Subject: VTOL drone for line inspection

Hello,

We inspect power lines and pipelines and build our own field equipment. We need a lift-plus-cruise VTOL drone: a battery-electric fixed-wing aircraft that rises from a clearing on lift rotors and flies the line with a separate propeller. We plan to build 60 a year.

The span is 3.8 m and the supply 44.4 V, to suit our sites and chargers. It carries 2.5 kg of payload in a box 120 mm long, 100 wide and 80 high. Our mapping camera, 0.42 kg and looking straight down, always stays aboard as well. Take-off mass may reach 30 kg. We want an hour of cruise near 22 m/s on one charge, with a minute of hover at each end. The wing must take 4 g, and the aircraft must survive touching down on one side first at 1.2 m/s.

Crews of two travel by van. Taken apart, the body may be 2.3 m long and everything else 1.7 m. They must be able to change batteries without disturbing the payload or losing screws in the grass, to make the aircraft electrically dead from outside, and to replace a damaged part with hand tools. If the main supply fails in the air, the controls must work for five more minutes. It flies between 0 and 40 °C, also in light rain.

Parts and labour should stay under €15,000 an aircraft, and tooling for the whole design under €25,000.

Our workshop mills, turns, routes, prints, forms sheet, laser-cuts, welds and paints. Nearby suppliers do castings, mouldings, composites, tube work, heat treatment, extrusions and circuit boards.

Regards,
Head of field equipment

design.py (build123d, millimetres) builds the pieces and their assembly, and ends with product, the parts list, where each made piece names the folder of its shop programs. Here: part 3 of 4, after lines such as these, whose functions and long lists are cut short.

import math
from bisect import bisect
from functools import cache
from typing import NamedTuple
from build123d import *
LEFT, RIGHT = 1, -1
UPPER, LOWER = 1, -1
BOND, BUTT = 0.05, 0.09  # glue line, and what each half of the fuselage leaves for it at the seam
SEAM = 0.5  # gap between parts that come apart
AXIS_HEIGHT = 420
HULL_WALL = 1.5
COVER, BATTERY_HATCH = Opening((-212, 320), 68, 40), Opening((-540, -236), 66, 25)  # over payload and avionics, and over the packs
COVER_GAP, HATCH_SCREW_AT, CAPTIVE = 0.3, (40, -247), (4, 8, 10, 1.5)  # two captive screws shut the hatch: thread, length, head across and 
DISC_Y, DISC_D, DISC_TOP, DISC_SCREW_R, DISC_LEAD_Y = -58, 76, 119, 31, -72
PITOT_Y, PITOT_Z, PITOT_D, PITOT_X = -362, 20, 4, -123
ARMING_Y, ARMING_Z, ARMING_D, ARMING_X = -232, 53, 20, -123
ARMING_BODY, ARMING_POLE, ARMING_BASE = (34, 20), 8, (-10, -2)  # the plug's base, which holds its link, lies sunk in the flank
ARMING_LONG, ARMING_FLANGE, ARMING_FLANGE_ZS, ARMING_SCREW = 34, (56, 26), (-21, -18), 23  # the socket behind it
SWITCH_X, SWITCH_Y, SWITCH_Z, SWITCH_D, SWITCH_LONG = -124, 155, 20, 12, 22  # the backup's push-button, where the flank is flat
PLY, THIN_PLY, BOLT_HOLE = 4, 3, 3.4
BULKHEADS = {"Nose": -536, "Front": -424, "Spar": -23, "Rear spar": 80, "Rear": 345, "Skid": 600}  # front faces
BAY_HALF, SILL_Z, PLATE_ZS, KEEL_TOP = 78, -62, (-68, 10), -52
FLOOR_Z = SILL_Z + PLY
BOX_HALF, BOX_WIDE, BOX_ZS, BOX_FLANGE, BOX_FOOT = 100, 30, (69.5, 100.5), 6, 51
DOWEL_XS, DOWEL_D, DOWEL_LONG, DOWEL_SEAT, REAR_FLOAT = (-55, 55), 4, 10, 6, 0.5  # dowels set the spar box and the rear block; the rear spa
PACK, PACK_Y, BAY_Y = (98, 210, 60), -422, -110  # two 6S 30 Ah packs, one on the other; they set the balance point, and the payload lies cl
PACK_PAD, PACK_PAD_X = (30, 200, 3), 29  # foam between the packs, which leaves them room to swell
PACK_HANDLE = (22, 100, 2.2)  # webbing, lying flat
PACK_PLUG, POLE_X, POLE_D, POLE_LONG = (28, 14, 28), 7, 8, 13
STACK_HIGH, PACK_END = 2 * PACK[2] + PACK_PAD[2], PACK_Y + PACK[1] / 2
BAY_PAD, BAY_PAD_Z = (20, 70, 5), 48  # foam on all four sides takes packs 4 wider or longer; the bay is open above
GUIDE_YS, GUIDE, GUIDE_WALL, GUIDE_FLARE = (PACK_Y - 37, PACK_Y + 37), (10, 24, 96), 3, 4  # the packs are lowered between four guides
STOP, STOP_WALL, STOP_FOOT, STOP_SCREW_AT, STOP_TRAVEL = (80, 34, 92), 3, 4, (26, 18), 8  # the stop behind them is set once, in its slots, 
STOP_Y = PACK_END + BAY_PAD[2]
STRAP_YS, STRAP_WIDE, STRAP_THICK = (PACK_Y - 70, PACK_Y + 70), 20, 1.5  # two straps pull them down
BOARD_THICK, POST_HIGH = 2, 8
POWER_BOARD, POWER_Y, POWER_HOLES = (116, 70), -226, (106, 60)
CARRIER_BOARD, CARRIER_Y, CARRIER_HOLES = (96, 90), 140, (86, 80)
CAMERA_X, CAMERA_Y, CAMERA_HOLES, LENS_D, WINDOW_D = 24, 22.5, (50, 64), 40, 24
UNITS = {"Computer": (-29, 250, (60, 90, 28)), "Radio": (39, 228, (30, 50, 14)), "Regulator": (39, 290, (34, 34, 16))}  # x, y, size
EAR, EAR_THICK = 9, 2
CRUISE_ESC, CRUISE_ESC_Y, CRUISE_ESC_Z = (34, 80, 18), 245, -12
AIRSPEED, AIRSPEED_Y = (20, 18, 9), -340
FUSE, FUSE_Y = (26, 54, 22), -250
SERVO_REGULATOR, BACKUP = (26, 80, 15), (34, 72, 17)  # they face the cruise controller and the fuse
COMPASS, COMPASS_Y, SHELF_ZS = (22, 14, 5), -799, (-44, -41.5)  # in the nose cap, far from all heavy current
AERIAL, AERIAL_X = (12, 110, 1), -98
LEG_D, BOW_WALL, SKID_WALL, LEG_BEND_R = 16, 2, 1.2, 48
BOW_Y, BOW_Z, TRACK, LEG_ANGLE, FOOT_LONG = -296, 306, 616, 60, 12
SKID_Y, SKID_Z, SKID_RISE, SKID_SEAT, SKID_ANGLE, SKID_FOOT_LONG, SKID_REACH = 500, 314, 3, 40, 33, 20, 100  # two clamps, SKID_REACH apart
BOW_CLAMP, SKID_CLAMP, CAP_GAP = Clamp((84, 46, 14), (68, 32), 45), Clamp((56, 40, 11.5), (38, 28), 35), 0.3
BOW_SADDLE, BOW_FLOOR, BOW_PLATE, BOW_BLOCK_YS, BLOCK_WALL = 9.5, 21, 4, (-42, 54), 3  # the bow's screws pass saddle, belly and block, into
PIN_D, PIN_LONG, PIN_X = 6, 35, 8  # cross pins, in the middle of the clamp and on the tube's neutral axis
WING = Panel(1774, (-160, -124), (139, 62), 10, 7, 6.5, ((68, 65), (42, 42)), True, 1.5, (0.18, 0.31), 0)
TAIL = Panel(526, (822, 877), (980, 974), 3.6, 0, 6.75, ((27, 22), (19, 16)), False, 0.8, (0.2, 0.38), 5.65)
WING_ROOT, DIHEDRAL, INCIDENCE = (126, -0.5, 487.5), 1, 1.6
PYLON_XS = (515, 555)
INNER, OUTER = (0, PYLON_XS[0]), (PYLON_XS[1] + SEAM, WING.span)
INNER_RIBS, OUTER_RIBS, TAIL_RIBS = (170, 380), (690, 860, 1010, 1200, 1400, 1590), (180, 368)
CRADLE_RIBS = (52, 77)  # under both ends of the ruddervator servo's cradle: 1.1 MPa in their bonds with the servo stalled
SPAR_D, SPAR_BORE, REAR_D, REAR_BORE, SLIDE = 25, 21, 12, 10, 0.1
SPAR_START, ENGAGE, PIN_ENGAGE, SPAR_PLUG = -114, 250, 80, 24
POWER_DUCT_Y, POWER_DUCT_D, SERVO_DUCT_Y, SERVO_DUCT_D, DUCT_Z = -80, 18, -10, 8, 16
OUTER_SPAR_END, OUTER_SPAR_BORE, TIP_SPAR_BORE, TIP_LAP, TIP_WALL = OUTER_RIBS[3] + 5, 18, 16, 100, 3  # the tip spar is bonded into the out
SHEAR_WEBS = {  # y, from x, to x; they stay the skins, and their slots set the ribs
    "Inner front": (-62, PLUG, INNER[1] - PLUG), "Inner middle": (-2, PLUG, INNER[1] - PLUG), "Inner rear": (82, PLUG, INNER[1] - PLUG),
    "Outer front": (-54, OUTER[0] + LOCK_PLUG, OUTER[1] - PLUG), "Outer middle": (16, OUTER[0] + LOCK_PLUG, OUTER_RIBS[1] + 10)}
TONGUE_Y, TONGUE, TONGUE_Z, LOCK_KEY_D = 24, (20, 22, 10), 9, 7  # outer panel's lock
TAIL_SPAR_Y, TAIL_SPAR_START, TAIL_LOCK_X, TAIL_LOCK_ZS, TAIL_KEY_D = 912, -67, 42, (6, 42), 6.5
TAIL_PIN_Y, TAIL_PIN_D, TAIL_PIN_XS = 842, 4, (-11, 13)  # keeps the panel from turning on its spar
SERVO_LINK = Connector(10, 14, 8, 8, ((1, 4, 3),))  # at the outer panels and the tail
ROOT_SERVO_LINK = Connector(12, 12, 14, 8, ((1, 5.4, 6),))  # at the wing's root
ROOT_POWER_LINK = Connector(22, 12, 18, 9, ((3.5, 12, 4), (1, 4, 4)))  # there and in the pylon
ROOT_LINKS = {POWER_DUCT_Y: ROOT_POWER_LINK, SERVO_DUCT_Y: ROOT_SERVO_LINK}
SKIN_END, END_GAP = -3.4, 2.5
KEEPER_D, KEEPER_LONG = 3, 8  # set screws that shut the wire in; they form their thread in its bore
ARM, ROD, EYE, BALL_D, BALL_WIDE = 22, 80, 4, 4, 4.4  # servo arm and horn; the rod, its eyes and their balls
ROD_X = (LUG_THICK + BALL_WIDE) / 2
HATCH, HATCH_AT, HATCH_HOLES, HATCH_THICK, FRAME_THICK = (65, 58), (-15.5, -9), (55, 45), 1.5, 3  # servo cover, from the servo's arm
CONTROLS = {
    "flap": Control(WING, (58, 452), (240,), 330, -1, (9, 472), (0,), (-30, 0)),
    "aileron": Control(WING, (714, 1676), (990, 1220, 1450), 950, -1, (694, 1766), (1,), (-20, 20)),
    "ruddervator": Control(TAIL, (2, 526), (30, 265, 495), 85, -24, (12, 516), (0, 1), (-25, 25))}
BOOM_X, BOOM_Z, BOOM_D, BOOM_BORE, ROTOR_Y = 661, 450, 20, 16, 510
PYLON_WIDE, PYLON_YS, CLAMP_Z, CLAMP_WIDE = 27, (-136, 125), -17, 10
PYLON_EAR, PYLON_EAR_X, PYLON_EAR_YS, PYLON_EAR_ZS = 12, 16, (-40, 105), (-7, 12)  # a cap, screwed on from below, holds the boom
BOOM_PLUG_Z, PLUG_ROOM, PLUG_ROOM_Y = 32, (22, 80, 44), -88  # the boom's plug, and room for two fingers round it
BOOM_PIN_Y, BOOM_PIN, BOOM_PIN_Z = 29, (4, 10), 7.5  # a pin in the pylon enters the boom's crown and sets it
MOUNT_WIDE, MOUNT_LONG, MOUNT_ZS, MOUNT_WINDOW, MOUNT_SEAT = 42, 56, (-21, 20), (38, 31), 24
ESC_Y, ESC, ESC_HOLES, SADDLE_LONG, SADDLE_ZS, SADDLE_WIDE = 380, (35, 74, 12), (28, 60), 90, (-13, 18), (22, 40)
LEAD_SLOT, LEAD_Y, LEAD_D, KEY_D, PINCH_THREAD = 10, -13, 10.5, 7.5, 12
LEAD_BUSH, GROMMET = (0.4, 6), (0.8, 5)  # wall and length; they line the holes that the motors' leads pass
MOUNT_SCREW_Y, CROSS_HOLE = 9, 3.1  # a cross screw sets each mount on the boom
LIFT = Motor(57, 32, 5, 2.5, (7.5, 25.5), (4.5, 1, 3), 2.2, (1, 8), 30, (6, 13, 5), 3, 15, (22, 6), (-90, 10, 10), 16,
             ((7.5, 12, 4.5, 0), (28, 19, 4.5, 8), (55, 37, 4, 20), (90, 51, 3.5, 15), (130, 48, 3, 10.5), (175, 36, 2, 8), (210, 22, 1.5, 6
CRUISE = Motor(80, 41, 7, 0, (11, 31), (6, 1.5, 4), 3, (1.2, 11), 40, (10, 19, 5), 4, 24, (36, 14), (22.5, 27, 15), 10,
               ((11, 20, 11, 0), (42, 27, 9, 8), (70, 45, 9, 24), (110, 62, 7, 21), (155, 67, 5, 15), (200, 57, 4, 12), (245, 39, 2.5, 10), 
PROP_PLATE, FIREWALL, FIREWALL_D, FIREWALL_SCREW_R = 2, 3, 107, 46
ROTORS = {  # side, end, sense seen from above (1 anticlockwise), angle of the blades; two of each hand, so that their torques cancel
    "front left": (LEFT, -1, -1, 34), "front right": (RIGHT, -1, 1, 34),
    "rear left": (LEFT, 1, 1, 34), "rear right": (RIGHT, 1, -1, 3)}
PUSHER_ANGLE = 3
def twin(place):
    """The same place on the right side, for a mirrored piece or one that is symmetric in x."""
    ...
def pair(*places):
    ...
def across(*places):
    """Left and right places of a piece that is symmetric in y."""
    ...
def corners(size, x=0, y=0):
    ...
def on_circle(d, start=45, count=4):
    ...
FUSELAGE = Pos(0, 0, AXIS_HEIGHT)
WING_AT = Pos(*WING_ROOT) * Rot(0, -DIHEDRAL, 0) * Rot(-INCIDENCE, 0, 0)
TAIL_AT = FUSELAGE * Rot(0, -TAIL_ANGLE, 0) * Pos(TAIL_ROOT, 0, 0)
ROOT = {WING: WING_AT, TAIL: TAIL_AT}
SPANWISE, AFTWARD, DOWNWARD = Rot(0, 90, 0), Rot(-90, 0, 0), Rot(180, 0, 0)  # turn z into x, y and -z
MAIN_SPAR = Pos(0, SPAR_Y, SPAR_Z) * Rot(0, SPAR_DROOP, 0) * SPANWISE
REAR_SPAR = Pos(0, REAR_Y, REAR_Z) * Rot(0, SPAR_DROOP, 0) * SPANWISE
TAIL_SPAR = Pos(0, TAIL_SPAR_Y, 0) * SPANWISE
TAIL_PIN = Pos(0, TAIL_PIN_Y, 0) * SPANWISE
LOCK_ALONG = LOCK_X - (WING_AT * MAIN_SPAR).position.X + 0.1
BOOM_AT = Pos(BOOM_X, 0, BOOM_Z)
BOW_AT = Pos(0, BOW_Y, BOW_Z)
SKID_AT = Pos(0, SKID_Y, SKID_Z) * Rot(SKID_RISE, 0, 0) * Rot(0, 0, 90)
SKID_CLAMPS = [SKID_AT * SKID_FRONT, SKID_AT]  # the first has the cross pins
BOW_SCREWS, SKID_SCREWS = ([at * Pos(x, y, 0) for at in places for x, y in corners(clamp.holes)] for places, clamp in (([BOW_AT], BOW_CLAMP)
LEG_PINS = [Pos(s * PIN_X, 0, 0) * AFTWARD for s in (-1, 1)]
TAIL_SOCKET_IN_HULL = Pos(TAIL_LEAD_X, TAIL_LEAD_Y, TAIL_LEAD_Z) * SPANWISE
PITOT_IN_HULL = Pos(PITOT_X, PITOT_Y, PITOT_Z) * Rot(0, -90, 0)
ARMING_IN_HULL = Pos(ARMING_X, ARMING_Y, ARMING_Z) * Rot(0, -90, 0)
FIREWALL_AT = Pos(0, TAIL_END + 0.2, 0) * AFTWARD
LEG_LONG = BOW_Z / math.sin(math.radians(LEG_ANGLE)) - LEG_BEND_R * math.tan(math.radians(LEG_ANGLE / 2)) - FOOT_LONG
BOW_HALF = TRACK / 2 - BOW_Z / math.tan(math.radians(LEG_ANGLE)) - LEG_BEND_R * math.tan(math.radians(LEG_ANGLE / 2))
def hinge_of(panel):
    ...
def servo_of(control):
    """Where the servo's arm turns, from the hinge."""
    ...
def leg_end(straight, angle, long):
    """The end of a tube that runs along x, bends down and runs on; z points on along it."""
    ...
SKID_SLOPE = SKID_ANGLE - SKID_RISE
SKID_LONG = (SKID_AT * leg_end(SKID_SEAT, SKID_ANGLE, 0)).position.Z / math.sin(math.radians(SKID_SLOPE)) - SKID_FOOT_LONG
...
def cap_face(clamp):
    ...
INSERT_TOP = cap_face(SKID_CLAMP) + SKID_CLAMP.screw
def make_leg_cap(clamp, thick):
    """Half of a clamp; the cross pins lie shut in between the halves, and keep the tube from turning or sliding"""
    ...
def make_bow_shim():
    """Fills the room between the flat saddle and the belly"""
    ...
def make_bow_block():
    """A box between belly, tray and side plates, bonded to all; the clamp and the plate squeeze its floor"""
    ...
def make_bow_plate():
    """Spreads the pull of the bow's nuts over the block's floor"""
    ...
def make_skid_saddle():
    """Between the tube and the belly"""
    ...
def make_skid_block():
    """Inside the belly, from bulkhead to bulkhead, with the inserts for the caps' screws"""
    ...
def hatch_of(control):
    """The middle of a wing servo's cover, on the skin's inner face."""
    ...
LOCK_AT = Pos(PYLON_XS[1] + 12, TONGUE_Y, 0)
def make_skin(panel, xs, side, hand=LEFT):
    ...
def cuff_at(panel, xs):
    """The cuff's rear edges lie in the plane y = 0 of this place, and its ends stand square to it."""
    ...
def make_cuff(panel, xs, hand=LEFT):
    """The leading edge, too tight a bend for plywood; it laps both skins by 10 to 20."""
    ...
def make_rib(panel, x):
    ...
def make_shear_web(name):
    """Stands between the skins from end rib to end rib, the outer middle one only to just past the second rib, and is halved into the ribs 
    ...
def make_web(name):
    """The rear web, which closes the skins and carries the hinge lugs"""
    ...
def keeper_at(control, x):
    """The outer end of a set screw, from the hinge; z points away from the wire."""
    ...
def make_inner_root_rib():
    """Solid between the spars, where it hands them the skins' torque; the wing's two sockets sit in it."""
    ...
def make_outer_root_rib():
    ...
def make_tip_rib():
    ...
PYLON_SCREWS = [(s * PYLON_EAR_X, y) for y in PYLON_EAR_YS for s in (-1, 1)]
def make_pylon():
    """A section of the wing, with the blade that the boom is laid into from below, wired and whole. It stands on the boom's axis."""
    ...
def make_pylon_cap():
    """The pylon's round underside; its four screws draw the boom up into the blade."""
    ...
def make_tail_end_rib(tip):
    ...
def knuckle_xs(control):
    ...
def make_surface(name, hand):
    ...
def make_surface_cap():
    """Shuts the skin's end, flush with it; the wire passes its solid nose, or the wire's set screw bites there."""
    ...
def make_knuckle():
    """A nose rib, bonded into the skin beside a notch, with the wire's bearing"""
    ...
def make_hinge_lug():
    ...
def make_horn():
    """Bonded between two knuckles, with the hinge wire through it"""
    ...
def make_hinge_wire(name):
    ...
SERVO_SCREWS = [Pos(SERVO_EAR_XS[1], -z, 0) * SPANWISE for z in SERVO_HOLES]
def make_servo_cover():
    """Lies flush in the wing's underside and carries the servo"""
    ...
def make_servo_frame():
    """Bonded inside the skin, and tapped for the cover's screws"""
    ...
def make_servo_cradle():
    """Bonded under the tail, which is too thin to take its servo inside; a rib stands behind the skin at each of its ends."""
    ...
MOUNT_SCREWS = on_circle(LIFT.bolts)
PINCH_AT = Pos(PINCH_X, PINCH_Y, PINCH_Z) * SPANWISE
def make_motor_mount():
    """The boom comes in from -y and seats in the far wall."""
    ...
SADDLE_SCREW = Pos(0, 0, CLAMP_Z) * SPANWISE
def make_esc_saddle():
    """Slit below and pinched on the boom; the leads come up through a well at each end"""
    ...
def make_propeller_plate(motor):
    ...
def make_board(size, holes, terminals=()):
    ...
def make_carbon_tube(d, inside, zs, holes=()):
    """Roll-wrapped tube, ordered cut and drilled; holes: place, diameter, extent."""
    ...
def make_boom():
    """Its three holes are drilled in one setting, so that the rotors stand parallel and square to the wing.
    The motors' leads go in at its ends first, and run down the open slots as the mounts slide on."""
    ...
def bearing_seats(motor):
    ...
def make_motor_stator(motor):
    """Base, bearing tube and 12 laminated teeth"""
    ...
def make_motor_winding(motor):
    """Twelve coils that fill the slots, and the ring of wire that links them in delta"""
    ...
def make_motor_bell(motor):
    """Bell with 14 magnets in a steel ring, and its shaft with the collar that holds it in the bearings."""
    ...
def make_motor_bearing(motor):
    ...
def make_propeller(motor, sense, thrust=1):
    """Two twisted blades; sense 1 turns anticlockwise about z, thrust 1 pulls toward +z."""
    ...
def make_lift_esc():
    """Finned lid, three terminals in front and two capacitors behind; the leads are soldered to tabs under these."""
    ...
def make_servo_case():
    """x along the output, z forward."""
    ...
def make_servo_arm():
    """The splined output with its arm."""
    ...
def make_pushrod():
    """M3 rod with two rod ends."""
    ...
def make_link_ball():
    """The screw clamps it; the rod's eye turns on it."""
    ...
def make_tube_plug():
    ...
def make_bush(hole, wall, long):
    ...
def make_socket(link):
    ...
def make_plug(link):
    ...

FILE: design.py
# ==== Bought parts inside the fuselage
PACK_SOCKET = Pos(0, PACK[1] / 2, PACK[2] / 2) * AFTWARD


def make_battery():
    with BuildPart() as pack:
        Box(*PACK, align=(Align.CENTER, Align.CENTER, Align.MIN))
        fillet(pack.edges().filter_by(Axis.Y), 4)
        wide, long, high = PACK_HANDLE
        block((-wide / 2, wide / 2), (-long / 2, long / 2), (PACK[2], PACK[2] + high))
        block((-wide, wide), (5 - long / 2, long / 2 - 5), (PACK[2], PACK[2] + 1), CUT)
        bore([PACK_SOCKET * Pos(s * POLE_X, 0) for s in (-1, 1)], POLE_D, (-POLE_LONG - 1, 0))
    return pack.part


def make_battery_plug():
    with BuildPart() as plug:
        add(make_slab(*PACK_PLUG, 4))
        boss([(s * POLE_X, 0) for s in (-1, 1)], POLE_D, (-POLE_LONG, 0))
    return plug.part


def make_strap():
    """Round both packs and under the tray."""
    wide, high = PACK[0], STACK_HIGH + PLY
    with BuildPart() as strap:
        with BuildSketch(Plane.XZ), Locations((0, high / 2 - PLY)):
            RectangleRounded(wide + 2 * STRAP_THICK, high + 2 * STRAP_THICK, 3)
            Rectangle(wide, high, mode=CUT)
        extrude(amount=STRAP_WIDE / 2, both=True)
    return strap.part


def make_unit(size, fins=0, fan=0):
    """A cased unit with an ear at each end; a fan sits on its fins."""
    with BuildPart() as unit:
        with BuildSketch():
            RectangleRounded(size[0], size[1], 2)
        extrude(amount=size[2])
        with BuildSketch():
            RectangleRounded(12, size[1] + 2 * EAR, 2)
            with Locations(*ear_holes(size)):
                Circle(1.6, mode=CUT)
        extrude(amount=EAR_THICK)
        if fins:
            with BuildSketch(Plane.XY.offset(size[2])), GridLocations(5, 0, fins, 1):
                Rectangle(3, size[1])
            extrude(amount=-5, mode=CUT)
        if fan:
            with BuildSketch(Plane.XY.offset(size[2])):
                RectangleRounded(fan, fan, 2)
                Circle(fan / 2 - 1, mode=CUT)
                Circle(fan / 4)
                with PolarLocations(fan / 3, 7):
                    Rectangle(fan / 3 - 1, 1)
            extrude(amount=7)
    return unit.part

def make_camera():
    with BuildPart() as camera:
        with BuildSketch():
            RectangleRounded(CAMERA_HOLES[0] + 12, CAMERA_HOLES[1] + 8, 3)
            with Locations(*corners(CAMERA_HOLES)):
                Circle(1.6, mode=CUT)
        extrude(amount=EAR_THICK)
        with BuildSketch():
            RectangleRounded(CAMERA_HOLES[0] + 12, CAMERA_HOLES[1] - 10, 5)
        extrude(amount=62)
        boss([(0, 0)], LENS_D, (-42, 0))
        bore([(0, 0)], WINDOW_D - 2, (-42, -40))
    return camera.part


def make_slab(wide, long, high, r):
    with BuildPart() as slab:
        with BuildSketch():
            RectangleRounded(wide, long, r)
        extrude(amount=high)
    return slab.part


# ==== Fittings and fasteners
def make_pitot():
    """z along its stem, out of the flank; its head points forward."""
    with BuildPart() as pitot:
        with BuildLine() as path:
            FilletPolyline((0, 0, -22), (0, 0, 0), (0, -46, 0), radius=6)
        with BuildSketch(Plane.XY.offset(-22)):
            Circle(PITOT_D / 2)
            Circle(0.8, mode=CUT)
        sweep(path=path.line)
    return pitot.part


ARMING_POLES = [(0, s * ARMING_POLE) for s in (-1, 1)]


def make_arming_socket():
    with BuildPart() as socket:
        extrude(Pos(0, 0, -ARMING_LONG) * arming_outline(0), ARMING_LONG + ARMING_BASE[0])
        with BuildSketch(Plane.XY.offset(ARMING_FLANGE_ZS[0])):
            SlotOverall(*ARMING_FLANGE, rotation=90)
            with Locations(*ARMING_SCREWS):
                Circle(1.6, mode=CUT)
        extrude(amount=ARMING_FLANGE_ZS[1] - ARMING_FLANGE_ZS[0])
        bore(ARMING_POLES, POLE_D, (ARMING_BASE[0] - POLE_LONG - 1, 0))
    return socket.part


def make_arming_plug():
    """Only its round grip stands out of the flank."""
    with BuildPart() as plug:
        boss([(0, 0)], ARMING_D, (ARMING_BASE[1], 18))
        fillet(plug.edges().sort_by(Axis.Z)[-1], 4)
        extrude(Pos(0, 0, ARMING_BASE[0]) * arming_outline(0.1), ARMING_BASE[1] - ARMING_BASE[0])
        boss(ARMING_POLES, POLE_D, (ARMING_BASE[0] - POLE_LONG, ARMING_BASE[0]))
    return plug.part


def make_backup_switch():
    """Bonded into the flank from outside; its flange seals the hole."""
    with BuildPart() as switch:
        boss([(0, 0)], SWITCH_D, (-SWITCH_LONG, 2))
        boss([(0, 0)], SWITCH_D + 4, (BOND, 2))
        boss([(0, 0)], SWITCH_D - 4, (2, 3.5))
    return switch.part


HEADS = {  # across, high, key
    ("ISO4762", 2.5): (4.5, 2.5, 2), ("ISO4762", 3): (5.5, 3, 2.5), ("ISO4762", 4): (7, 4, 3),
    ("ISO7380", 3): (5.7, 1.65, 2), ("ISO7380", 4): (7.6, 2.2, 2.5), ("ISO7380", 5): (9.5, 2.75, 3),
    ("TAPPING", 2.2): (4.2, 1.8, 1.5), ("TAPPING", 2.9): (5.5, 2.4, 2), ("TAPPING", 3.5): (6.6, 2.9, 2.5)}
WASHERS, ANCHOR_HIGH = {3: (3.2, 7, 0.5), 4: (4.3, 9, 0.8)}, 4.5  # bore, outside, thickness


@cache
def make_screw(kind, d, long):
    head, high, key = HEADS[kind, d]
    with BuildPart() as screw:
        boss([(0, 0)], head, (0, high))
        fillet(screw.edges().sort_by(Axis.Z)[-1], high * (0.1 if kind == "ISO4762" else 0.7))
        with BuildSketch(Plane.XY.offset(high)):
            RegularPolygon(key / 2, 6, major_radius=False)
        extrude(amount=-high * 0.55, mode=CUT)
        boss([(0, 0)], d, (-long, 0))
        chamfer(screw.edges().sort_by(Axis.Z)[0], d * (0.4 if kind == "TAPPING" else 0.12))
    return screw.part


def make_captive_screw():
    """Turned by a coin; the ring that keeps it in the hatch is left off"""
    d, long, head, high = CAPTIVE
    with BuildPart() as screw:
        boss([(0, 0)], head, (0, high))
        fillet(screw.edges().sort_by(Axis.Z)[-1], high * 0.7)
        block((-0.8, 0.8), (1 - head / 2, head / 2 - 1), (high / 3, high), CUT)
        boss([(0, 0)], d, (-long, 0))
        chamfer(screw.edges().sort_by(Axis.Z)[0], 0.5)
    return screw.part


def make_lock_nut():
    with BuildPart() as nut:
        with BuildSketch():
            RegularPolygon(5.5 / 2, 6, major_radius=False)
        extrude(amount=2.4)
        boss([(0, 0)], 5.2, (2.4, 4))
        bore([(0, 0)], 3, (0, 4))
    return nut.part


def make_set_screw():
    with BuildPart() as screw:
        boss([(0, 0)], KEEPER_D, (-KEEPER_LONG, 0))
        chamfer(screw.edges().sort_by(Axis.Z)[0], 0.5)
        with BuildSketch():
            RegularPolygon(1.5 / 2, 6, major_radius=False)
        extrude(amount=-2, mode=CUT)
    return screw.part


def make_anchor_nut(d=3):
    """Bonded behind the plywood or plate, where no spanner reaches."""
    with BuildPart() as nut:
        boss([(0, 0)], min(4 * d - 2, 14), (0, 1))
        boss([(0, 0)], d + 2.5, (1, ANCHOR_HIGH))
        bore([(0, 0)], d, (0, ANCHOR_HIGH))
    return nut.part


def make_washer(size):
    inside, outside, thick = WASHERS[size]
    with BuildPart() as washer:
        boss([(0, 0)], outside, (0, thick))
        bore([(0, 0)], inside, (0, thick))
    return washer.part


def make_insert(d, long):
    with BuildPart() as insert:
        boss([(0, 0)], d + 1, (-long, 0))
        bore([(0, 0)], d, (-long, 0))
    return insert.part


def make_dowel(d, long):
    with BuildPart() as dowel:
        boss([(0, 0)], d, (0, long))
        chamfer(dowel.edges().filter_by(GeomType.CIRCLE), d / 10)
    return dowel.part


# ==== Where everything sits
def copies(part, places):
    return [place * part for place in places]


def way(place, local=(0, 0, 1)):
    """A direction of that place, in the aircraft's axes."""
    return (place * Pos(*local)).position - place.position


def hinge_at(control):
    return ROOT[control.panel] * hinge_of(control.panel)


def surface_at(control):
    return hinge_at(control) * Rot(control.panel.tilt, 0, 0)


def servo_at(control):
    return hinge_at(control) * servo_of(control)


def arm_at(control):
    return servo_at(control) * Rot(control.panel.tilt, 0, 0)


def horn_at(control):
    return surface_at(control) * Pos(control.horn, 0, 0)


def rod_at(control):
    return arm_at(control) * Pos(ROD_X, 0, -ARM) * Rot(-math.degrees(math.asin(control.servo_z / ROD)) - control.panel.tilt, 0, 0)


def web_at(control):
    return hinge_at(control) * Pos(0, SKIN_END - THIN_PLY / 2, 0)


def rotor_stack(at, motor):
    """Places of the propeller, its plate and their screws on a bell."""
    plate = at * Pos(0, 0, motor.high + motor.hub[1])
    return at * Pos(0, 0, motor.high), plate, [plate * Pos(x, y, PROP_PLATE) for x, y in on_circle(motor.circle)]


FLAP, AILERON, RUDDERVATOR = CONTROLS.values()
ALL_CONTROLS = list(CONTROLS.values())
FLOOR = FUSELAGE * Pos(0, 0, FLOOR_Z)
SPAR_AT = WING_AT * MAIN_SPAR * Rot(0, 0, INCIDENCE)
LOCK_SEAT = AXIS_HEIGHT + BOX_ZS[1] - (SPAR_AT * Pos(0, 0, LOCK_ALONG)).position.Z + 0.05
TAIL_OVER = twin(TAIL_AT) * Rot(0, 180, 0)  # the right tail panel is the left one turned over
STATIONS = [Pos(side * BOOM_X, end * ROTOR_Y, BOOM_Z) for side, end, _, _ in ROTORS.values()]
MOUNTS = [at * Rot(0, 0, 0 if end > 0 else 180) for at, (_, end, _, _) in zip(STATIONS, ROTORS.values())]
SADDLES = [Pos(side * BOOM_X, end * ESC_Y, BOOM_Z) for side, end, _, _ in ROTORS.values()]
STATORS = [at * Pos(0, 0, MOUNT_ZS[1]) for at in MOUNTS]
BELLS = [at * Pos(0, 0, MOUNT_ZS[1]) * Rot(0, 0, angle) for at, (_, _, _, angle) in zip(STATIONS, ROTORS.values())]
LIFT_STACKS = [rotor_stack(at, LIFT) for at in BELLS]
CRUISE_STATOR = FUSELAGE * FIREWALL_AT * Pos(0, 0, FIREWALL)
CRUISE_BELL = CRUISE_STATOR * Rot(0, 0, PUSHER_ANGLE - 90)
CRUISE_STACK = rotor_stack(CRUISE_BELL, CRUISE)
CRUISE_ESC_AT, BACKUP_AT = (FUSELAGE * Pos(BAY_HALF - THIN_PLY, y, CRUISE_ESC_Z) * Rot(0, -90, 0) for y in (CRUISE_ESC_Y, FUSE_Y))
AIRSPEED_AT, FUSE_AT, SERVO_REGULATOR_AT = (FUSELAGE * Pos(THIN_PLY - BAY_HALF, y, CRUISE_ESC_Z) * SPANWISE for y in (AIRSPEED_Y, FUSE_Y, CRUISE_ESC_Y))
PLATE_UNITS = ((CRUISE_ESC_AT, CRUISE_ESC), (BACKUP_AT, BACKUP), (AIRSPEED_AT, AIRSPEED), (FUSE_AT, FUSE), (SERVO_REGULATOR_AT, SERVO_REGULATOR))
COMPASS_AT = FUSELAGE * Pos(0, COMPASS_Y, SHELF_ZS[1])
PACKS = [FLOOR * Pos(0, PACK_Y, k * (PACK[2] + PACK_PAD[2])) for k in (0, 1)]
AERIAL_AT = FUSELAGE * Pos(AERIAL_X, BULKHEADS["Rear"], 0) * Rot(90, 0, 0)
WING_SOCKET = WING_AT * Pos(PYLON_XS[1], SERVO_DUCT_Y, DUCT_Z) * SPANWISE
POWER_SOCKET, SERVO_SOCKET = (WING_AT * Pos(0, y, DUCT_Z) * Rot(0, -90, 0) for y in ROOT_LINKS)
TAIL_SOCKET = FUSELAGE * TAIL_SOCKET_IN_HULL
POWER_AT, CARRIER_AT = (FLOOR * Pos(0, y, POST_HIGH) for y in (POWER_Y, CARRIER_Y))
PITOT_AT = FUSELAGE * PITOT_IN_HULL
ARMING_AT = FUSELAGE * ARMING_IN_HULL
SWITCH_AT = FUSELAGE * Pos(SWITCH_X, SWITCH_Y, SWITCH_Z) * Rot(0, -90, 0)
TAIL_LOCKS = [FUSELAGE * Pos(s * TAIL_LOCK_X, TAIL_SPAR_Y, 0) for s in (LEFT, RIGHT)]
HATCH_SCREWS = [FUSELAGE * p for p in hatch_screws()]
GUIDES = across(*(FLOOR * Pos(GUIDE_X, y, 0) for y in GUIDE_YS))
BAY_PADS = [*(FLOOR * Pos(s * GUIDE_X, y, BAY_PAD_Z) * Rot(0, 0, -90 * s) * Rot(90, 0, 0) for s in (LEFT, RIGHT) for y in GUIDE_YS),  # on the guides, the stop and the bulkhead
            *(FLOOR * Pos(s * PACK_PAD_X, y, BAY_PAD_Z) * Rot(turn, 0, 0) for y, turn in ((STOP_Y, 90), (BULKHEADS["Nose"] + PLY, -90)) for s in (LEFT, RIGHT))]
BOOM_SOCKET = BOOM_AT * Pos(0, POWER_DUCT_Y, BOOM_PLUG_Z) * DOWNWARD
PYLON_EARS = pair(*(BOOM_AT * Pos(*p) for p in PYLON_SCREWS))
BOW_ENDS, SKID_END = across(BOW_AT * leg_end(BOW_HALF, LEG_ANGLE, LEG_LONG)), SKID_AT * leg_end(SKID_SEAT, SKID_ANGLE, SKID_LONG)
INNER_CAPS, OUTER_CAPS = ([surface_at(c) * Pos(c.skin[end], 0, 0) for c in ALL_CONTROLS] for end in (0, 1))
KEEPERS = pair(*(surface_at(c) * keeper_at(c, x) for c in ALL_CONTROLS for x in c.keepers))
AUTOPILOT, DAMPER, RECEIVER = (44, 44, 22), (40, 40, 4), (36, 36, 5.5)

if __name__ == "__main__":
    # Screws in metal and in inserts are set with medium threadlocker; the cover and lock screws, undone in the field, have a nylon patch; neither is drawn
    SCREWS = {  # standard, diameter, length, places
        "Shell screw": ("TAPPING", 2.9, 9.5, pair(*(FUSELAGE * p for p in shell_screws()))),
        "Cover screw": ("ISO7380", 3, 6, [FUSELAGE * p for p in cover_screws()]),
        "Disc screw": ("TAPPING", 2.2, 6.5, [FUSELAGE * p * Pos(0, 0, -HULL_WALL - 0.03) * DOWNWARD for p in disc_screws()]),
        "Spar box screw": ("ISO4762", 4, 10, [FUSELAGE * p * Pos(0, 0, PLY + WASHERS[4][2]) for p in BOX_SCREWS]),
        "Rear block screw": ("TAPPING", 3.5, 13, [FUSELAGE * p * Pos(0, 0, PLY + WASHERS[4][2]) for p in BLOCK_SCREWS]),
        "Wing lock screw": ("ISO4762", 4, 20, pair(SPAR_AT * Pos(-LOCK_SEAT, 0, LOCK_ALONG) * Rot(0, -90, 0))),
        "Panel lock screw": ("ISO4762", 3, 10, pair(WING_AT * LOCK_AT * Pos(0, 0, TONGUE_Z - 4) * DOWNWARD)),
        "Tail lock screw": ("ISO4762", 3, 35, [p * Pos(0, 0, TAIL_LOCK_ZS[1]) for p in TAIL_LOCKS]),
        "Firewall screw": ("TAPPING", 3.5, 16, [CRUISE_STATOR * Pos(*p) for p in FIREWALL_SCREWS]),
        "Bow screw": ("ISO7380", 5, BOW_CLAMP.screw, [p * Pos(0, 0, cap_face(BOW_CLAMP)) * DOWNWARD for p in BOW_SCREWS]),
        "Leg screw": ("ISO7380", 5, SKID_CLAMP.screw, [p * Pos(0, 0, cap_face(SKID_CLAMP)) * DOWNWARD for p in SKID_SCREWS]),
        "Pylon screw": ("ISO4762", 4, 16, [p * Pos(0, 0, PYLON_EAR_ZS[0] - WASHERS[4][2]) * DOWNWARD for p in PYLON_EARS]),
        "Saddle screw": ("ISO4762", 3, 16, [at * SADDLE_SCREW * Pos(0, 0, CLAMP_WIDE / 2 + WASHERS[3][2]) for at in SADDLES]),
        "Mount screw": ("ISO4762", 3, 40, [at * Pos(0, MOUNT_SCREW_Y, MOUNT_ZS[0]) * DOWNWARD for at in MOUNTS]),
        "Pinch screw": ("ISO4762", 3, 20, [at * PINCH_AT for at in MOUNTS]),
        "Lift motor screw": ("ISO4762", 4, 10, [at * Pos(x, y, -5) * DOWNWARD for at in STATORS for x, y in MOUNT_SCREWS]),
        "Cruise motor screw": ("ISO4762", 4, 10, [CRUISE_STATOR * Pos(x, y, -FIREWALL) * DOWNWARD for x, y in on_circle(CRUISE.bolts)]),
        "Lift propeller screw": ("ISO4762", 3, 12, [p for stack in LIFT_STACKS for p in stack[2]]),
        "Pusher screw": ("ISO4762", 4, 22, CRUISE_STACK[2]),
        "Controller screw": ("ISO4762", 2.5, 8, [at * Pos(x, y, SADDLE_ZS[1] - 4) * DOWNWARD for at in SADDLES for x, y in corners(ESC_HOLES)]),
        "Servo screw": ("TAPPING", 2.2, 6.5, pair(*(servo_at(c) * p for c in ALL_CONTROLS for p in SERVO_SCREWS))),
        "Servo cover screw": ("ISO7380", 3, 5, pair(*(WING_AT * hatch_of(c) * Pos(x, y, -HATCH_THICK) * DOWNWARD for c in (FLAP, AILERON) for x, y in corners(HATCH_HOLES)))),
        "Link screw": ("ISO4762", 2.5, 8, pair(*(at(c) * Pos(ROD_X + BALL_WIDE / 2, 0, -ARM) * SPANWISE for c in ALL_CONTROLS for at in (arm_at, horn_at)))),
        "Board screw": ("TAPPING", 2.9, 9.5, [FLOOR * Pos(x, y, POST_HIGH + BOARD_THICK) for x, y in POWER_POSTS + CARRIER_POSTS]),
        "Tray screw": ("ISO4762", 3, 12, [FLOOR * Pos(x, y, EAR_THICK) for x, y in UNIT_SCREWS + CAMERA_SCREWS]),
        "Side plate screw": ("ISO4762", 3, 10, [at * Pos(x, y, EAR_THICK) for at, size in PLATE_UNITS for x, y in ear_holes(size)]),
        "Stop screw": ("ISO4762", 4, 16, [FLOOR * Pos(x, y, STOP_FOOT + WASHERS[4][2]) for x, y in STOP_SCREWS]),
        "Arming screw": ("TAPPING", 2.9, 9.5, [ARMING_AT * p * Pos(0, 0, ARMING_FLANGE_ZS[0]) * DOWNWARD for p in ARMING_SCREWS])}
    GRIPS = {"Saddle": CLAMP_WIDE}  # of the screws that have two washers and a nut

    def screws(name):
        return copies(make_screw(*SCREWS[name][:3]), SCREWS[name][3])

    def washers(name):
        return copies(make_washer(3), [p * Pos(0, 0, -z - WASHERS[3][2]) for z in (0, GRIPS[name] + WASHERS[3][2]) for p in SCREWS[f"{name} screw"][3]])

    def nuts(name):
        return copies(make_lock_nut(), [p * Pos(0, 0, -GRIPS[name] - 2 * WASHERS[3][2]) * DOWNWARD for p in SCREWS[f"{name} screw"][3]])

    def shear_webs(name):
        return copies(make_shear_web(name), across(WING_AT * Pos(0, SHEAR_WEBS[name][0], 0)))

    def bulkhead(name):
        return FUSELAGE * Pos(0, BULKHEADS[name], 0) * make_bulkhead(name)

    def ribs(panel, x):
        return copies(make_rib(panel, x), pair(ROOT[panel] * Pos(x, 0, 0)))

    def unit(name, fins=0, fan=0):
        return FLOOR * Pos(*UNITS[name][:2]) * make_unit(UNITS[name][2], fins, fan)

    def propellers(sense):
        return copies(make_propeller(LIFT, sense), [stack[0] for stack, rotor in zip(LIFT_STACKS, ROTORS.values()) if rotor[2] == sense])

    RIGHT_WING, TAIL_SKIN = twin(WING_AT), (0, TAIL.span)
    SPAR_LOCK_HOLE = (Pos(0, 0, LOCK_ALONG) * Rot(0, -90, 0), 4.5, (0, SPAR_D))
    TAIL_LOCK_HOLE = ((TAIL_AT * TAIL_SPAR).inverse() * TAIL_LOCKS[0], 3.4, TAIL_LOCK_ZS)

    assembly = Compound(children=[
        FUSELAGE * make_shell(LEFT),  # Left shell-1
        FUSELAGE * make_shell(RIGHT),  # Right shell-1
        FUSELAGE * make_strip("Keel"),  # Keel strip-1
        FUSELAGE * make_strip("Nose"),  # Nose strip-1
        FUSELAGE * make_strip("Spine"),  # Spine strip-1
        FUSELAGE * make_nose_cap(),  # Nose cap-1
        FUSELAGE * make_cover(COVER),  # Top cover-1
        FUSELAGE * make_rim(front=True),  # Front rim-1
        FUSELAGE * make_rim(front=False),  # Rear rim-1
        FUSELAGE * make_gasket(COVER),  # Cover gasket-1
        FUSELAGE * make_cover_tongue(COVER),  # Cover tongue-1
        FUSELAGE * make_cover(BATTERY_HATCH),  # Battery hatch-1
        FUSELAGE * make_hatch_rim(),  # Hatch rim-1
        FUSELAGE * make_gasket(BATTERY_HATCH),  # Hatch gasket-1
        FUSELAGE * make_cover_tongue(BATTERY_HATCH),  # Hatch tongue-1
        *copies(make_captive_screw(), HATCH_SCREWS),  # Hatch screw
        FUSELAGE * make_antenna_disc(),  # Antenna disc-1
        FUSELAGE * make_flank_pad(LEFT),  # Left flank pad-1
        FUSELAGE * make_flank_pad(RIGHT),  # Right flank pad-1
        FUSELAGE * make_pitot_pad(),  # Pitot pad-1
        FUSELAGE * make_arming_pad(),  # Arming pad-1
        bulkhead("Nose"),  # Nose bulkhead-1
        bulkhead("Front"),  # Front bulkhead-1
        bulkhead("Spar"),  # Spar bulkhead-1
        bulkhead("Rear spar"),  # Rear spar bulkhead-1
        bulkhead("Rear"),  # Rear bulkhead-1
        bulkhead("Skid"),  # Skid bulkhead-1
        *copies(make_side_plate(), pair(FUSELAGE * Pos(BAY_HALF - THIN_PLY / 2, 0, 0))),  # Side plate
        FUSELAGE * Pos(0, 0, SILL_Z) * make_battery_tray(),  # Battery tray-1
        FUSELAGE * Pos(0, 0, SILL_Z) * make_payload_tray(),  # Payload tray-1
        FUSELAGE * Pos(0, 0, SILL_Z) * make_avionics_tray(),  # Avionics tray-1
        *copies(make_pack_guide(), GUIDES),  # Pack guide
        FLOOR * Pos(0, STOP_Y, 0) * make_pack_stop(),  # Pack stop-1
        *copies(make_slab(*BAY_PAD, 2), BAY_PADS),  # Bay pad
        FUSELAGE * make_spar_box(),  # Spar box-1
        *copies(make_dowel(DOWEL_D, DOWEL_LONG), [FUSELAGE * p * Pos(0, 0, -BOX_FLANGE) for p in BOX_DOWELS]),  # Box dowel
        *copies(make_dowel(DOWEL_D, DOWEL_LONG), [FUSELAGE * p * Pos(0, 0, -DOWEL_SEAT) for p in BLOCK_DOWELS]),  # Block dowel
        FUSELAGE * make_rear_spar_block(),  # Rear spar block-1
        FUSELAGE * make_tail_yoke(),  # Tail yoke-1
        FUSELAGE * make_tail_ring(),  # Tail ring-1
        FUSELAGE * FIREWALL_AT * make_firewall(),  # Firewall-1
        CRUISE_STATOR * Pos(*FIREWALL_VENTS[0]) * make_bush(FIREWALL_VENT_D, *GROMMET),  # Firewall grommet-1
        BOW_AT * make_bow(),  # Undercarriage bow-1
        SKID_AT * make_skid(),  # Tail skid-1
        *copies(make_foot(), BOW_ENDS),  # Foot
        SKID_END * make_foot(SKID_SLOPE, SKID_FOOT_LONG, SKID_WALL),  # Skid foot-1
        BOW_AT * make_leg_cap(BOW_CLAMP, BOW_CLAMP.size[2]),  # Bow cap-1
        BOW_AT * DOWNWARD * make_leg_cap(BOW_CLAMP, BOW_SADDLE),  # Bow saddle-1
        *copies(make_dowel(PIN_D, PIN_LONG), [BOW_AT * pin * Pos(0, 0, -PIN_LONG / 2) for pin in LEG_PINS]),  # Bow pin
        BOW_AT * make_bow_shim(),  # Bow shim-1
        BOW_AT * make_bow_block(),  # Bow block-1
        BOW_AT * Pos(0, 0, BOW_FLOOR) * make_bow_plate(),  # Bow plate-1
        *copies(make_leg_cap(SKID_CLAMP, SKID_CLAMP.size[2]), SKID_CLAMPS),  # Leg cap
        *copies(make_dowel(PIN_D, PIN_LONG), [SKID_CLAMPS[0] * pin * Pos(0, 0, -PIN_LONG / 2) for pin in LEG_PINS]),  # Leg pin
        SKID_AT * make_skid_saddle(),  # Skid saddle-1
        SKID_AT * make_skid_block(),  # Skid block-1
        WING_AT * make_skin(WING, INNER, UPPER, LEFT),  # Left inner upper skin-1
        WING_AT * make_skin(WING, INNER, LOWER, LEFT),  # Left inner lower skin-1
        WING_AT * make_skin(WING, OUTER, UPPER, LEFT),  # Left outer upper skin-1
        WING_AT * make_skin(WING, OUTER, LOWER, LEFT),  # Left outer lower skin-1
        RIGHT_WING * make_skin(WING, INNER, UPPER, RIGHT),  # Right inner upper skin-1
        RIGHT_WING * make_skin(WING, INNER, LOWER, RIGHT),  # Right inner lower skin-1
        RIGHT_WING * make_skin(WING, OUTER, UPPER, RIGHT),  # Right outer upper skin-1
        RIGHT_WING * make_skin(WING, OUTER, LOWER, RIGHT),  # Right outer lower skin-1
        WING_AT * cuff_at(WING, INNER) * make_cuff(WING, INNER, LEFT),  # Left inner cuff-1
        WING_AT * cuff_at(WING, OUTER) * make_cuff(WING, OUTER, LEFT),  # Left outer cuff-1
        twin(WING_AT * cuff_at(WING, INNER)) * make_cuff(WING, INNER, RIGHT),  # Right inner cuff-1
        twin(WING_AT * cuff_at(WING, OUTER)) * make_cuff(WING, OUTER, RIGHT),  # Right outer cuff-1
        WING_AT * make_inner_root_rib(LEFT),  # Left inner root rib-1
        RIGHT_WING * make_inner_root_rib(RIGHT),  # Right inner root rib-1
        BOOM_AT * make_pylon(LEFT),  # Left pylon-1
        twin(BOOM_AT) * make_pylon(RIGHT),  # Right pylon-1
        *copies(make_pylon_cap(), pair(BOOM_AT)),  # Pylon cap
        *copies(make_dowel(*BOOM_PIN), pair(BOOM_AT * Pos(0, BOOM_PIN_Y, BOOM_PIN_Z))),  # Boom pin
        WING_AT * make_outer_root_rib(LEFT),  # Left outer root rib-1
        RIGHT_WING * make_outer_root_rib(RIGHT),  # Right outer root rib-1
        WING_AT * make_tip_rib(LEFT),  # Left tip rib-1
        RIGHT_WING * make_tip_rib(RIGHT),  # Right tip rib-1
        *ribs(WING, INNER_RIBS[0]),  # Wing rib A
        *ribs(WING, INNER_RIBS[1]),  # Wing rib B
        *ribs(WING, OUTER_RIBS[0]),  # Wing rib C
        *ribs(WING, OUTER_RIBS[1]),  # Wing rib D
        *ribs(WING, OUTER_RIBS[2]),  # Wing rib E
        *ribs(WING, OUTER_RIBS[3]),  # Wing rib F
        *ribs(WING, OUTER_RIBS[4]),  # Wing rib G
        *ribs(WING, OUTER_RIBS[5]),  # Wing rib H
        *shear_webs("Inner front"),  # Inner front web
        *shear_webs("Inner middle"),  # Inner middle web
        *shear_webs("Inner rear"),  # Inner rear web
        *shear_webs("Outer front"),  # Outer front web
        *shear_webs("Outer middle"),  # Outer middle web
        *copies(make_web("flap"), across(web_at(FLAP))),  # Flap web

        *copies(make_web("aileron"), across(web_at(AILERON))),  # Aileron web
        *copies(make_web("ruddervator"), across(web_at(RUDDERVATOR))),  # Ruddervator web
        *copies(make_carbon_tube(SPAR_D - SLIDE, SPAR_BORE, (SPAR_START, PYLON_XS[1]), [SPAR_LOCK_HOLE]), across(SPAR_AT)),  # Main spar
        *copies(make_spar_plug(), across(SPAR_AT * Pos(0, 0, LOCK_ALONG))),  # Spar plug
        *copies(make_carbon_tube(REAR_D, REAR_BORE, (SPAR_START, PYLON_XS[1])), pair(WING_AT * REAR_SPAR)),  # Rear spar
        *copies(make_carbon_tube(SPAR_BORE - SLIDE, OUTER_SPAR_BORE, (PYLON_XS[1] - ENGAGE, OUTER_SPAR_END)), pair(SPAR_AT)),  # Outer spar
        *copies(make_carbon_tube(OUTER_SPAR_BORE - SLIDE, TIP_SPAR_BORE, (OUTER_SPAR_END - TIP_LAP, WING.span - TIP_WALL - SEAM)), pair(SPAR_AT)),  # Tip spar
        *copies(make_carbon_tube(REAR_BORE - SLIDE, 7, (PYLON_XS[1] - PIN_ENGAGE, OUTER_RIBS[0] + 5)), pair(WING_AT * REAR_SPAR)),  # Rear joiner
        *copies(make_skin(TAIL, TAIL_SKIN, UPPER), [TAIL_AT, TAIL_OVER]),  # Tail skin A
        *copies(make_skin(TAIL, TAIL_SKIN, LOWER), [TAIL_AT, TAIL_OVER]),  # Tail skin B
        *copies(make_cuff(TAIL, TAIL_SKIN), [at * cuff_at(TAIL, TAIL_SKIN) for at in (TAIL_AT, TAIL_OVER)]),  # Tail cuff
        *copies(make_tail_end_rib(tip=False), [TAIL_AT, TAIL_OVER]),  # Tail root rib
        *copies(make_tail_end_rib(tip=True), [TAIL_AT, TAIL_OVER]),  # Tail tip rib
        *ribs(TAIL, CRADLE_RIBS[0]),  # Cradle rib A
        *ribs(TAIL, CRADLE_RIBS[1]),  # Cradle rib B
        *ribs(TAIL, TAIL_RIBS[0]),  # Tail rib A
        *ribs(TAIL, TAIL_RIBS[1]),  # Tail rib B
        *copies(make_carbon_tube(REAR_D, REAR_BORE, (TAIL_SPAR_START, TAIL_RIBS[1] + 5), [TAIL_LOCK_HOLE]), across(TAIL_AT * TAIL_SPAR)),  # Tail spar
        *copies(make_dowel(TAIL_PIN_D, TAIL_PIN_XS[1] - TAIL_PIN_XS[0]), pair(TAIL_AT * TAIL_PIN * Pos(0, 0, TAIL_PIN_XS[0]))),  # Tail pin
        surface_at(FLAP) * make_surface("flap", LEFT),  # Left flap-1
        surface_at(AILERON) * make_surface("aileron", LEFT),  # Left aileron-1
        surface_at(RUDDERVATOR) * make_surface("ruddervator", LEFT),  # Left ruddervator-1
        twin(surface_at(FLAP)) * make_surface("flap", RIGHT),  # Right flap-1
        twin(surface_at(AILERON)) * make_surface("aileron", RIGHT),  # Right aileron-1
        twin(surface_at(RUDDERVATOR)) * make_surface("ruddervator", RIGHT),  # Right ruddervator-1
        *copies(make_surface_cap(LEFT), [*OUTER_CAPS, *map(twin, INNER_CAPS)]),  # Left surface cap
        *copies(make_surface_cap(RIGHT), [*INNER_CAPS, *map(twin, OUTER_CAPS)]),  # Right surface cap
        *copies(make_knuckle(), pair(*(surface_at(c) * Pos(x, 0, 0) for c in ALL_CONTROLS for x in knuckle_xs(c)))),  # Knuckle
        *copies(make_set_screw(), KEEPERS),  # Wire screw
        *copies(make_hinge_wire("flap"), pair(hinge_at(FLAP) * SPANWISE)),  # Flap wire
        *copies(make_hinge_wire("aileron"), pair(hinge_at(AILERON) * SPANWISE)),  # Aileron wire
        *copies(make_hinge_wire("ruddervator"), pair(hinge_at(RUDDERVATOR) * SPANWISE)),  # Ruddervator wire
        *copies(make_hinge_lug(), pair(*(hinge_at(c) * Pos(x, 0, 0) for c in ALL_CONTROLS for x in c.lugs))),  # Hinge lug
        *copies(make_horn(), pair(*map(horn_at, ALL_CONTROLS))),  # Horn
        *copies(make_pushrod(), pair(*map(rod_at, ALL_CONTROLS))),  # Pushrod
        *copies(make_servo_case(), across(*(servo_at(c) * Rot(90, 0, 0) for c in ALL_CONTROLS))),  # Servo
        *copies(make_servo_arm(), across(*map(arm_at, ALL_CONTROLS))),  # Servo arm
        *copies(make_servo_frame(), pair(*(WING_AT * hatch_of(c) for c in (FLAP, AILERON)))),  # Servo frame
        *copies(make_servo_cover(LEFT), [servo_at(c) for c in (FLAP, AILERON)]),  # Left servo cover
        *copies(make_servo_cover(RIGHT), [twin(servo_at(c)) for c in (FLAP, AILERON)]),  # Right servo cover
        servo_at(RUDDERVATOR) * make_servo_cradle(LEFT),  # Left servo cradle-1
        twin(servo_at(RUDDERVATOR)) * make_servo_cradle(RIGHT),  # Right servo cradle-1
        *copies(make_socket(SERVO_LINK), across(WING_SOCKET, TAIL_SOCKET)),  # Servo socket
        *copies(make_plug(SERVO_LINK), across(WING_SOCKET, TAIL_SOCKET)),  # Servo plug
        *copies(make_socket(ROOT_POWER_LINK), across(POWER_SOCKET)),  # Root power socket
        *copies(make_plug(ROOT_POWER_LINK), across(POWER_SOCKET)),  # Root power plug
        *copies(make_socket(ROOT_SERVO_LINK), across(SERVO_SOCKET)),  # Root servo socket
        *copies(make_plug(ROOT_SERVO_LINK), across(SERVO_SOCKET)),  # Root servo plug
        *copies(make_socket(ROOT_POWER_LINK), pair(BOOM_SOCKET)),  # Boom socket
        *copies(make_plug(ROOT_POWER_LINK), pair(BOOM_SOCKET)),  # Boom plug
        *copies(make_boom(), pair(BOOM_AT)),  # Boom
        *copies(make_motor_mount(), MOUNTS),  # Motor mount
        *copies(make_bush(LEAD_D, *LEAD_BUSH), [at * Pos(0, LEAD_Y) for at in STATORS]),  # Lead bush
        *copies(make_esc_saddle(), SADDLES),  # Controller saddle
        *copies(make_lift_esc(), [at * Pos(0, 0, SADDLE_ZS[1]) for at in SADDLES]),  # Lift controller
        *copies(make_motor_stator(LIFT), STATORS),  # Lift motor stator
        *copies(make_motor_winding(LIFT), STATORS),  # Lift motor winding
        *copies(make_motor_bearing(LIFT), [at * Pos(0, 0, z) for at in STATORS for z in bearing_seats(LIFT)]),  # Lift motor bearing
        *copies(make_motor_bell(LIFT), BELLS),  # Lift motor bell
        *propellers(-1),  # Clockwise propeller
        *propellers(1),  # Anticlockwise propeller
        *copies(make_propeller_plate(LIFT), [stack[1] for stack in LIFT_STACKS]),  # Propeller plate
        CRUISE_STATOR * make_motor_stator(CRUISE),  # Cruise motor stator-1
        CRUISE_STATOR * make_motor_winding(CRUISE),  # Cruise motor winding-1
        *copies(make_motor_bearing(CRUISE), [CRUISE_STATOR * Pos(0, 0, z) for z in bearing_seats(CRUISE)]),  # Cruise motor bearing
        CRUISE_BELL * make_motor_bell(CRUISE),  # Cruise motor bell-1
        CRUISE_STACK[0] * make_propeller(CRUISE, -1, -1),  # Pusher propeller-1
        CRUISE_STACK[1] * make_propeller_plate(CRUISE),  # Pusher plate-1
        CRUISE_ESC_AT * make_unit(CRUISE_ESC, 6, 30),  # Cruise controller-1
        *copies(make_battery(), PACKS),  # Battery
        *copies(make_slab(*PACK_PAD, 4), pair(PACKS[0] * Pos(PACK_PAD_X, 0, PACK[2]))),  # Battery pad
        *copies(make_battery_plug(), [at * PACK_SOCKET for at in PACKS]),  # Battery plug
        FUSE_AT * make_unit(FUSE),  # Main fuse-1
        *copies(make_strap(), [FLOOR * Pos(0, y, 0) for y in STRAP_YS]),  # Battery strap
        POWER_AT * make_board(POWER_BOARD, POWER_HOLES, ("plus", "minus")),  # Power board-1
        CARRIER_AT * make_board(CARRIER_BOARD, CARRIER_HOLES),  # Carrier board-1
        *copies(make_board_post(), [FLOOR * Pos(*p) for p in POWER_POSTS + CARRIER_POSTS]),  # Board post
        CARRIER_AT * Pos(0, 0, BOARD_THICK) * make_slab(*DAMPER, 3),  # Damping foam-1
        CARRIER_AT * Pos(0, 0, BOARD_THICK + DAMPER[2]) * make_slab(*AUTOPILOT, 6),  # Autopilot-1
        unit("Computer", 11, 40),  # Computer-1
        unit("Radio"),  # Radio-1
        AERIAL_AT * make_slab(*AERIAL, 2),  # Radio aerial-1
        unit("Regulator", 6),  # Regulator-1
        SERVO_REGULATOR_AT * make_unit(SERVO_REGULATOR, 5),  # Servo regulator-1
        BACKUP_AT * make_unit(BACKUP),  # Backup battery-1
        COMPASS_AT * make_slab(*COMPASS, 2),  # Compass-1
        FLOOR * Pos(CAMERA_X, CAMERA_Y, 0) * make_camera(),  # Camera-1
        FUSELAGE * Pos(0, DISC_Y, DISC_TOP - 1.5 - RECEIVER[2]) * make_slab(*RECEIVER, 8),  # Satellite receiver-1
        AIRSPEED_AT * make_unit(AIRSPEED),  # Airspeed sensor-1
        PITOT_AT * make_pitot(),  # Pitot probe-1
        ARMING_AT * make_arming_socket(),  # Arming socket-1
        ARMING_AT * make_arming_plug(),  # Arming plug-1
        SWITCH_AT * make_backup_switch(),  # Backup switch-1
        *copies(make_insert(3, 5), [FUSELAGE * p * Pos(0, 0, -HULL_WALL - 0.15) for p in cover_screws()]),  # Rim insert
        *copies(make_insert(3, 5), pair(WING_AT * LOCK_AT * Pos(0, 0, TONGUE_Z) * DOWNWARD)),  # Pylon insert
        *copies(make_insert(3, 5), [p * Pos(0, 0, TAIL_LOCK_ZS[0]) * DOWNWARD for p in TAIL_LOCKS]),  # Yoke insert
        *copies(make_insert(5, 8), [p * Pos(0, 0, INSERT_TOP) for p in SKID_SCREWS]),  # Leg insert
        *copies(make_insert(4, 6), [p * Pos(0, 0, -HULL_WALL - 0.15) for p in HATCH_SCREWS]),  # Hatch insert
        *copies(make_insert(4, 8), [p * Pos(0, 0, CAP_GAP) * DOWNWARD for p in PYLON_EARS]),  # Cap insert
        *copies(make_washer(4), [FUSELAGE * p * Pos(0, 0, PLY) for p in BOX_SCREWS + BLOCK_SCREWS]),  # Bulkhead washer
        *copies(make_washer(4), [FLOOR * Pos(x, y, STOP_FOOT) for x, y in STOP_SCREWS]),  # Stop washer
        *copies(make_washer(4), [p * Pos(0, 0, PYLON_EAR_ZS[0]) * DOWNWARD for p in PYLON_EARS]),  # Pylon washer
        *washers("Saddle"),  # Saddle washer
        *nuts("Saddle"),  # Saddle nut
        *copies(make_anchor_nut(5), [p * Pos(0, 0, BOW_FLOOR + BOW_PLATE) for p in BOW_SCREWS]),  # Bow nut
        *copies(make_anchor_nut(4), [FLOOR * Pos(x, y, -PLY) * DOWNWARD for x, y in STOP_SCREWS]),  # Stop nut
        *copies(make_anchor_nut(), [p * Pos(0, 0, -EAR_THICK - PLY) * DOWNWARD for p in SCREWS["Tray screw"][3]]),  # Tray nut
        *copies(make_anchor_nut(), [p * Pos(0, 0, -EAR_THICK - THIN_PLY) * DOWNWARD for p in SCREWS["Side plate screw"][3]]),  # Side plate nut
        *copies(make_link_ball(), [p * Pos(0, 0, -BALL_WIDE / 2) for p in SCREWS["Link screw"][3]]),  # Link ball
        SKID_AT * Pos(-SKID_REACH - SKID_SEAT, 0, 0) * Rot(0, -90, 0) * make_tube_plug(),  # Tube plug-1
        *screws("Shell screw"),  # Shell screw
        *screws("Cover screw"),  # Cover screw
        *screws("Disc screw"),  # Disc screw
        *screws("Spar box screw"),  # Spar box screw
        *screws("Rear block screw"),  # Rear block screw
        *screws("Wing lock screw"),  # Wing lock screw
        *screws("Panel lock screw"),  # Panel lock screw
        *screws("Tail lock screw"),  # Tail lock screw
        *screws("Firewall screw"),  # Firewall screw
        *screws("Bow screw"),  # Bow screw
        *screws("Leg screw"),  # Leg screw
        *screws("Pylon screw"),  # Pylon screw
        *screws("Saddle screw"),  # Saddle screw
        *screws("Mount screw"),  # Mount screw
        *screws("Pinch screw"),  # Pinch screw
        *screws("Lift motor screw"),  # Lift motor screw
        *screws("Cruise motor screw"),  # Cruise motor screw
        *screws("Lift propeller screw"),  # Lift propeller screw
        *screws("Pusher screw"),  # Pusher screw
        *screws("Controller screw"),  # Controller screw
        *screws("Servo screw"),  # Servo screw
        *screws("Servo cover screw"),  # Servo cover screw
        *screws("Link screw"),  # Link screw
        *screws("Board screw"),  # Board screw
        *screws("Tray screw"),  # Tray screw
        *screws("Side plate screw"),  # Side plate screw
        *screws("Stop screw"),  # Stop screw
        *screws("Arming screw"),  # Arming screw
    ])

    # ---- Pieces
    PAINT, SIDES = "#b4b7d3 paint", ("Left", "Right")
    RIB_NAMES = [f"Wing rib {letter}" for letter in "ABCDEFGH"]

    def both(*names):
        return [f"{side} {name}" for name in names for side in SIDES]

    def made(names, material, finish):
        return {name: {"folder": name.lower().replace(" ", "_"), "material": material, "finish": finish} for name in names}

    def bought(what, finish, grams, **more):
        return {"bought": what, "finish": finish, "grams": grams, **more}

    def carbon(what, grams):
        return bought(f"roll-wrapped carbon fibre tube {what}", "#3c3c40 plastic", grams, material="carbon fibre")

    def tapped(d, holes, zs):
        pitch = {2.5: 0.45, 3: 0.5, 4: 0.7, 5: 0.8}[d]
        return [{"male": False, "d": d, "pitch": pitch, "from": [*p, zs[0]], "to": [*p, zs[1]]} for p in holes]

    def outrunner(name, motor, what, grams):
        return {f"{name} motor stator": bought(what, "#8e8c88 paint", grams[0], threads=tapped(4, on_circle(motor.bolts), (0, motor.base))),
                f"{name} motor winding": bought(what, "copper", grams[1]),
                f"{name} motor bearing": bought(what, "stainless steel", grams[2]),
                f"{name} motor bell": bought(what, "#8e8c88 paint", grams[3], threads=tapped(motor.screw, on_circle(motor.circle), (motor.high, motor.high - 6)))}

    SERVO = "digital wing servo 6 to 8.4 V, 2 N m, 3 A stalled, steel gears 300:1, 36 x 15 x 30, with aluminium arm"
    PUSHROD = "M3 pushrod with two ball ends, 80 between eyes"
    ARMING = "60 V 200 A, 350 A peak, two 8 mm contacts 16 apart, body 34 x 20"
    POWER_POLES = "four poles of 60 A, 100 A peak, and four signal poles, 22 mm", 11
    LINKS = {"Servo": ("three poles of 5 A, 10 mm", 2), "Root servo": ("six poles of 5 A, 12 mm", 3), "Root power": POWER_POLES, "Boom": POWER_POLES}
    pieces = {
        **made([*both("shell", "inner cuff", "outer cuff"), "Top cover", "Battery hatch", "Tail cuff"], "PC", PAINT),
        **made([f"{name} strip" for name in STRIPS], "PC", "grey plastic"),
        **made([*both("inner upper skin", "inner lower skin", "outer upper skin", "outer lower skin"), "Tail skin A", "Tail skin B"], "plywood", PAINT),
        **made(both(*CONTROLS), "ABS", PAINT),
        **made([*both("inner root rib", "pylon", "outer root rib", "tip rib", "servo cover", "servo cradle", "surface cap"), "Nose cap", "Antenna disc", "Tail yoke",
                "Tail root rib", "Tail tip rib", "Pylon cap", "Controller saddle", "Bow shim", "Skid saddle"], "PA12", PAINT),
        **made([*both("flank pad"), "Pitot pad", "Arming pad", "Front rim", "Rear rim", "Cover tongue", "Rear spar block", "Tail ring", "Bow block", "Skid block",
                "Hatch rim", "Hatch tongue", "Pack guide", "Pack stop", "Board post"], "PA12", "black plastic"),
        **made(["Foot", "Skid foot"], "PA12", "#bdbdbb plastic"),
        **made([*(f"{name} bulkhead" for name in BULKHEADS), "Side plate", "Battery tray", "Payload tray", "Avionics tray", *RIB_NAMES,
                "Cradle rib A", "Cradle rib B", "Tail rib A", "Tail rib B", "Flap web", "Aileron web", "Ruddervator web", *(f"{name} web" for name in SHEAR_WEBS)], "plywood", "plywood"),
        **made(["Spar box"], "aluminium 7075-T6", "aluminium"),
        **made(["Spar plug", "Bow cap", "Bow saddle", "Bow plate", "Leg cap", "Firewall", "Hinge lug", "Knuckle", "Horn", "Servo frame"], "aluminium 6061-T6", "aluminium"),
        **made(["Undercarriage bow", "Tail skid"], "alloy steel 42CrMo4", "#bdbdbb paint"),
        **made(["Propeller plate", "Pusher plate"], "aluminium 6061-T6", "black anodised aluminium"),
        **made(["Motor mount"], "aluminium 6061-T6", PAINT),
        **made(["Flap wire", "Aileron wire", "Ruddervator wire"], "stainless steel 304", "stainless steel"),
        **made(["Power board", "Carrier board"], "FR4", "black plastic"),
        "Main spar": carbon("25 x 21, ground to 24.9 -0.05, bore 21 +0.05", 149), "Rear spar": carbon("12 x 10, ground to 12 -0.05, bore 10 +0.05", 36),
        "Outer spar": carbon("21 x 18, ground to 20.9 -0.05, bore 18 +0.05", 124), "Tip spar": carbon("18 x 16, ground to 17.9 -0.05", 52),
        "Rear joiner": carbon("10 x 7, ground to 9.9 -0.05", 13), "Tail spar": carbon("12 x 10, ground to 12 -0.05", 24), "Boom": carbon("20 x 16, ground to 19.96 -0.05", 178),
        **outrunner("Lift", LIFT, "brushless outrunner motor 57 x 32, stator 50 x 18, 44 V 2.4 kW peak, 260 rpm/V, 40 milliohms hot", (155, 78, 3, 106)),
        **outrunner("Cruise", CRUISE, "brushless outrunner motor 80 x 41, 44 V 2.5 kW, 3 kW peak, 160 rpm/V", (290, 140, 6, 240)),
        "Clockwise propeller": bought("carbon propeller 18.5 x 5.8 CW", "#38383a plastic", 40),
        "Anticlockwise propeller": bought("carbon propeller 18.5 x 5.8 CCW", "#38383a plastic", 40),
        "Pusher propeller": bought("carbon pusher propeller 22.5 x 10", "#1e1e1e plastic", 115),
        "Lift controller": bought("brushless speed controller 12S 80 A", "#4a4a4a paint", 78, threads=tapped(2.5, corners(ESC_HOLES), (0, 6))),
        "Cruise controller": bought("brushless speed controller 12S 80 A with current limit, heat sink and fan", "black anodised aluminium", 120),
        "Servo": bought(SERVO, "#1f78c0 plastic", 36),
        "Servo arm": bought(SERVO, "#b03a30 paint", 4, threads=[{"male": False, "d": 2.5, "pitch": 0.45, "from": [1.5, 0, -ARM], "to": [-1.5, 0, -ARM]}]),
        "Pushrod": bought(PUSHROD, "stainless steel", 6), "Link ball": bought(PUSHROD, "brass", 0.3),
        "Tube plug": bought("end plug for tube 16 x 1.2", "#bdbdbb plastic", 1, material="ABS"),
        "Battery": bought("lithium battery pack 6S 22.2 V 30 Ah, with protection, thermistor, socket and carrying handle", "#26282c plastic", 3100),
        "Battery pad": bought("self-adhesive foam pad 200 x 30 x 3", "dark grey foam", 2, material="foam"),
        "Bay pad": bought("self-adhesive foam pad 70 x 20 x 5", "dark grey foam", 0.7, material="foam"),
        "Battery plug": bought("keyed battery plug, two 8 mm contacts, 300 A peak", "black plastic", 24),
        "Main fuse": bought("bolt-down fuse 200 A 58 V in a covered holder", "black plastic", 45),
        **{f"{name} {half}": bought(f"keyed {half}, {what}", finish, grams) for name, (what, grams) in LINKS.items() for half, finish in (("socket", "black plastic"), ("plug", "#b4b7d3 plastic"))},
        "Lead bush": bought("nylon cable bush for a 10.5 hole", "black plastic", 0.2, material="PA6"),
        "Firewall grommet": bought("rubber sleeve grommet for a 16 hole", "black rubber", 0.3, material="rubber"),
        **{f"{name} gasket": bought("self-adhesive soft EPDM foam sealing tape 3 x 1.5", "dark grey foam", 1, material="foam") for name in ("Cover", "Hatch")},
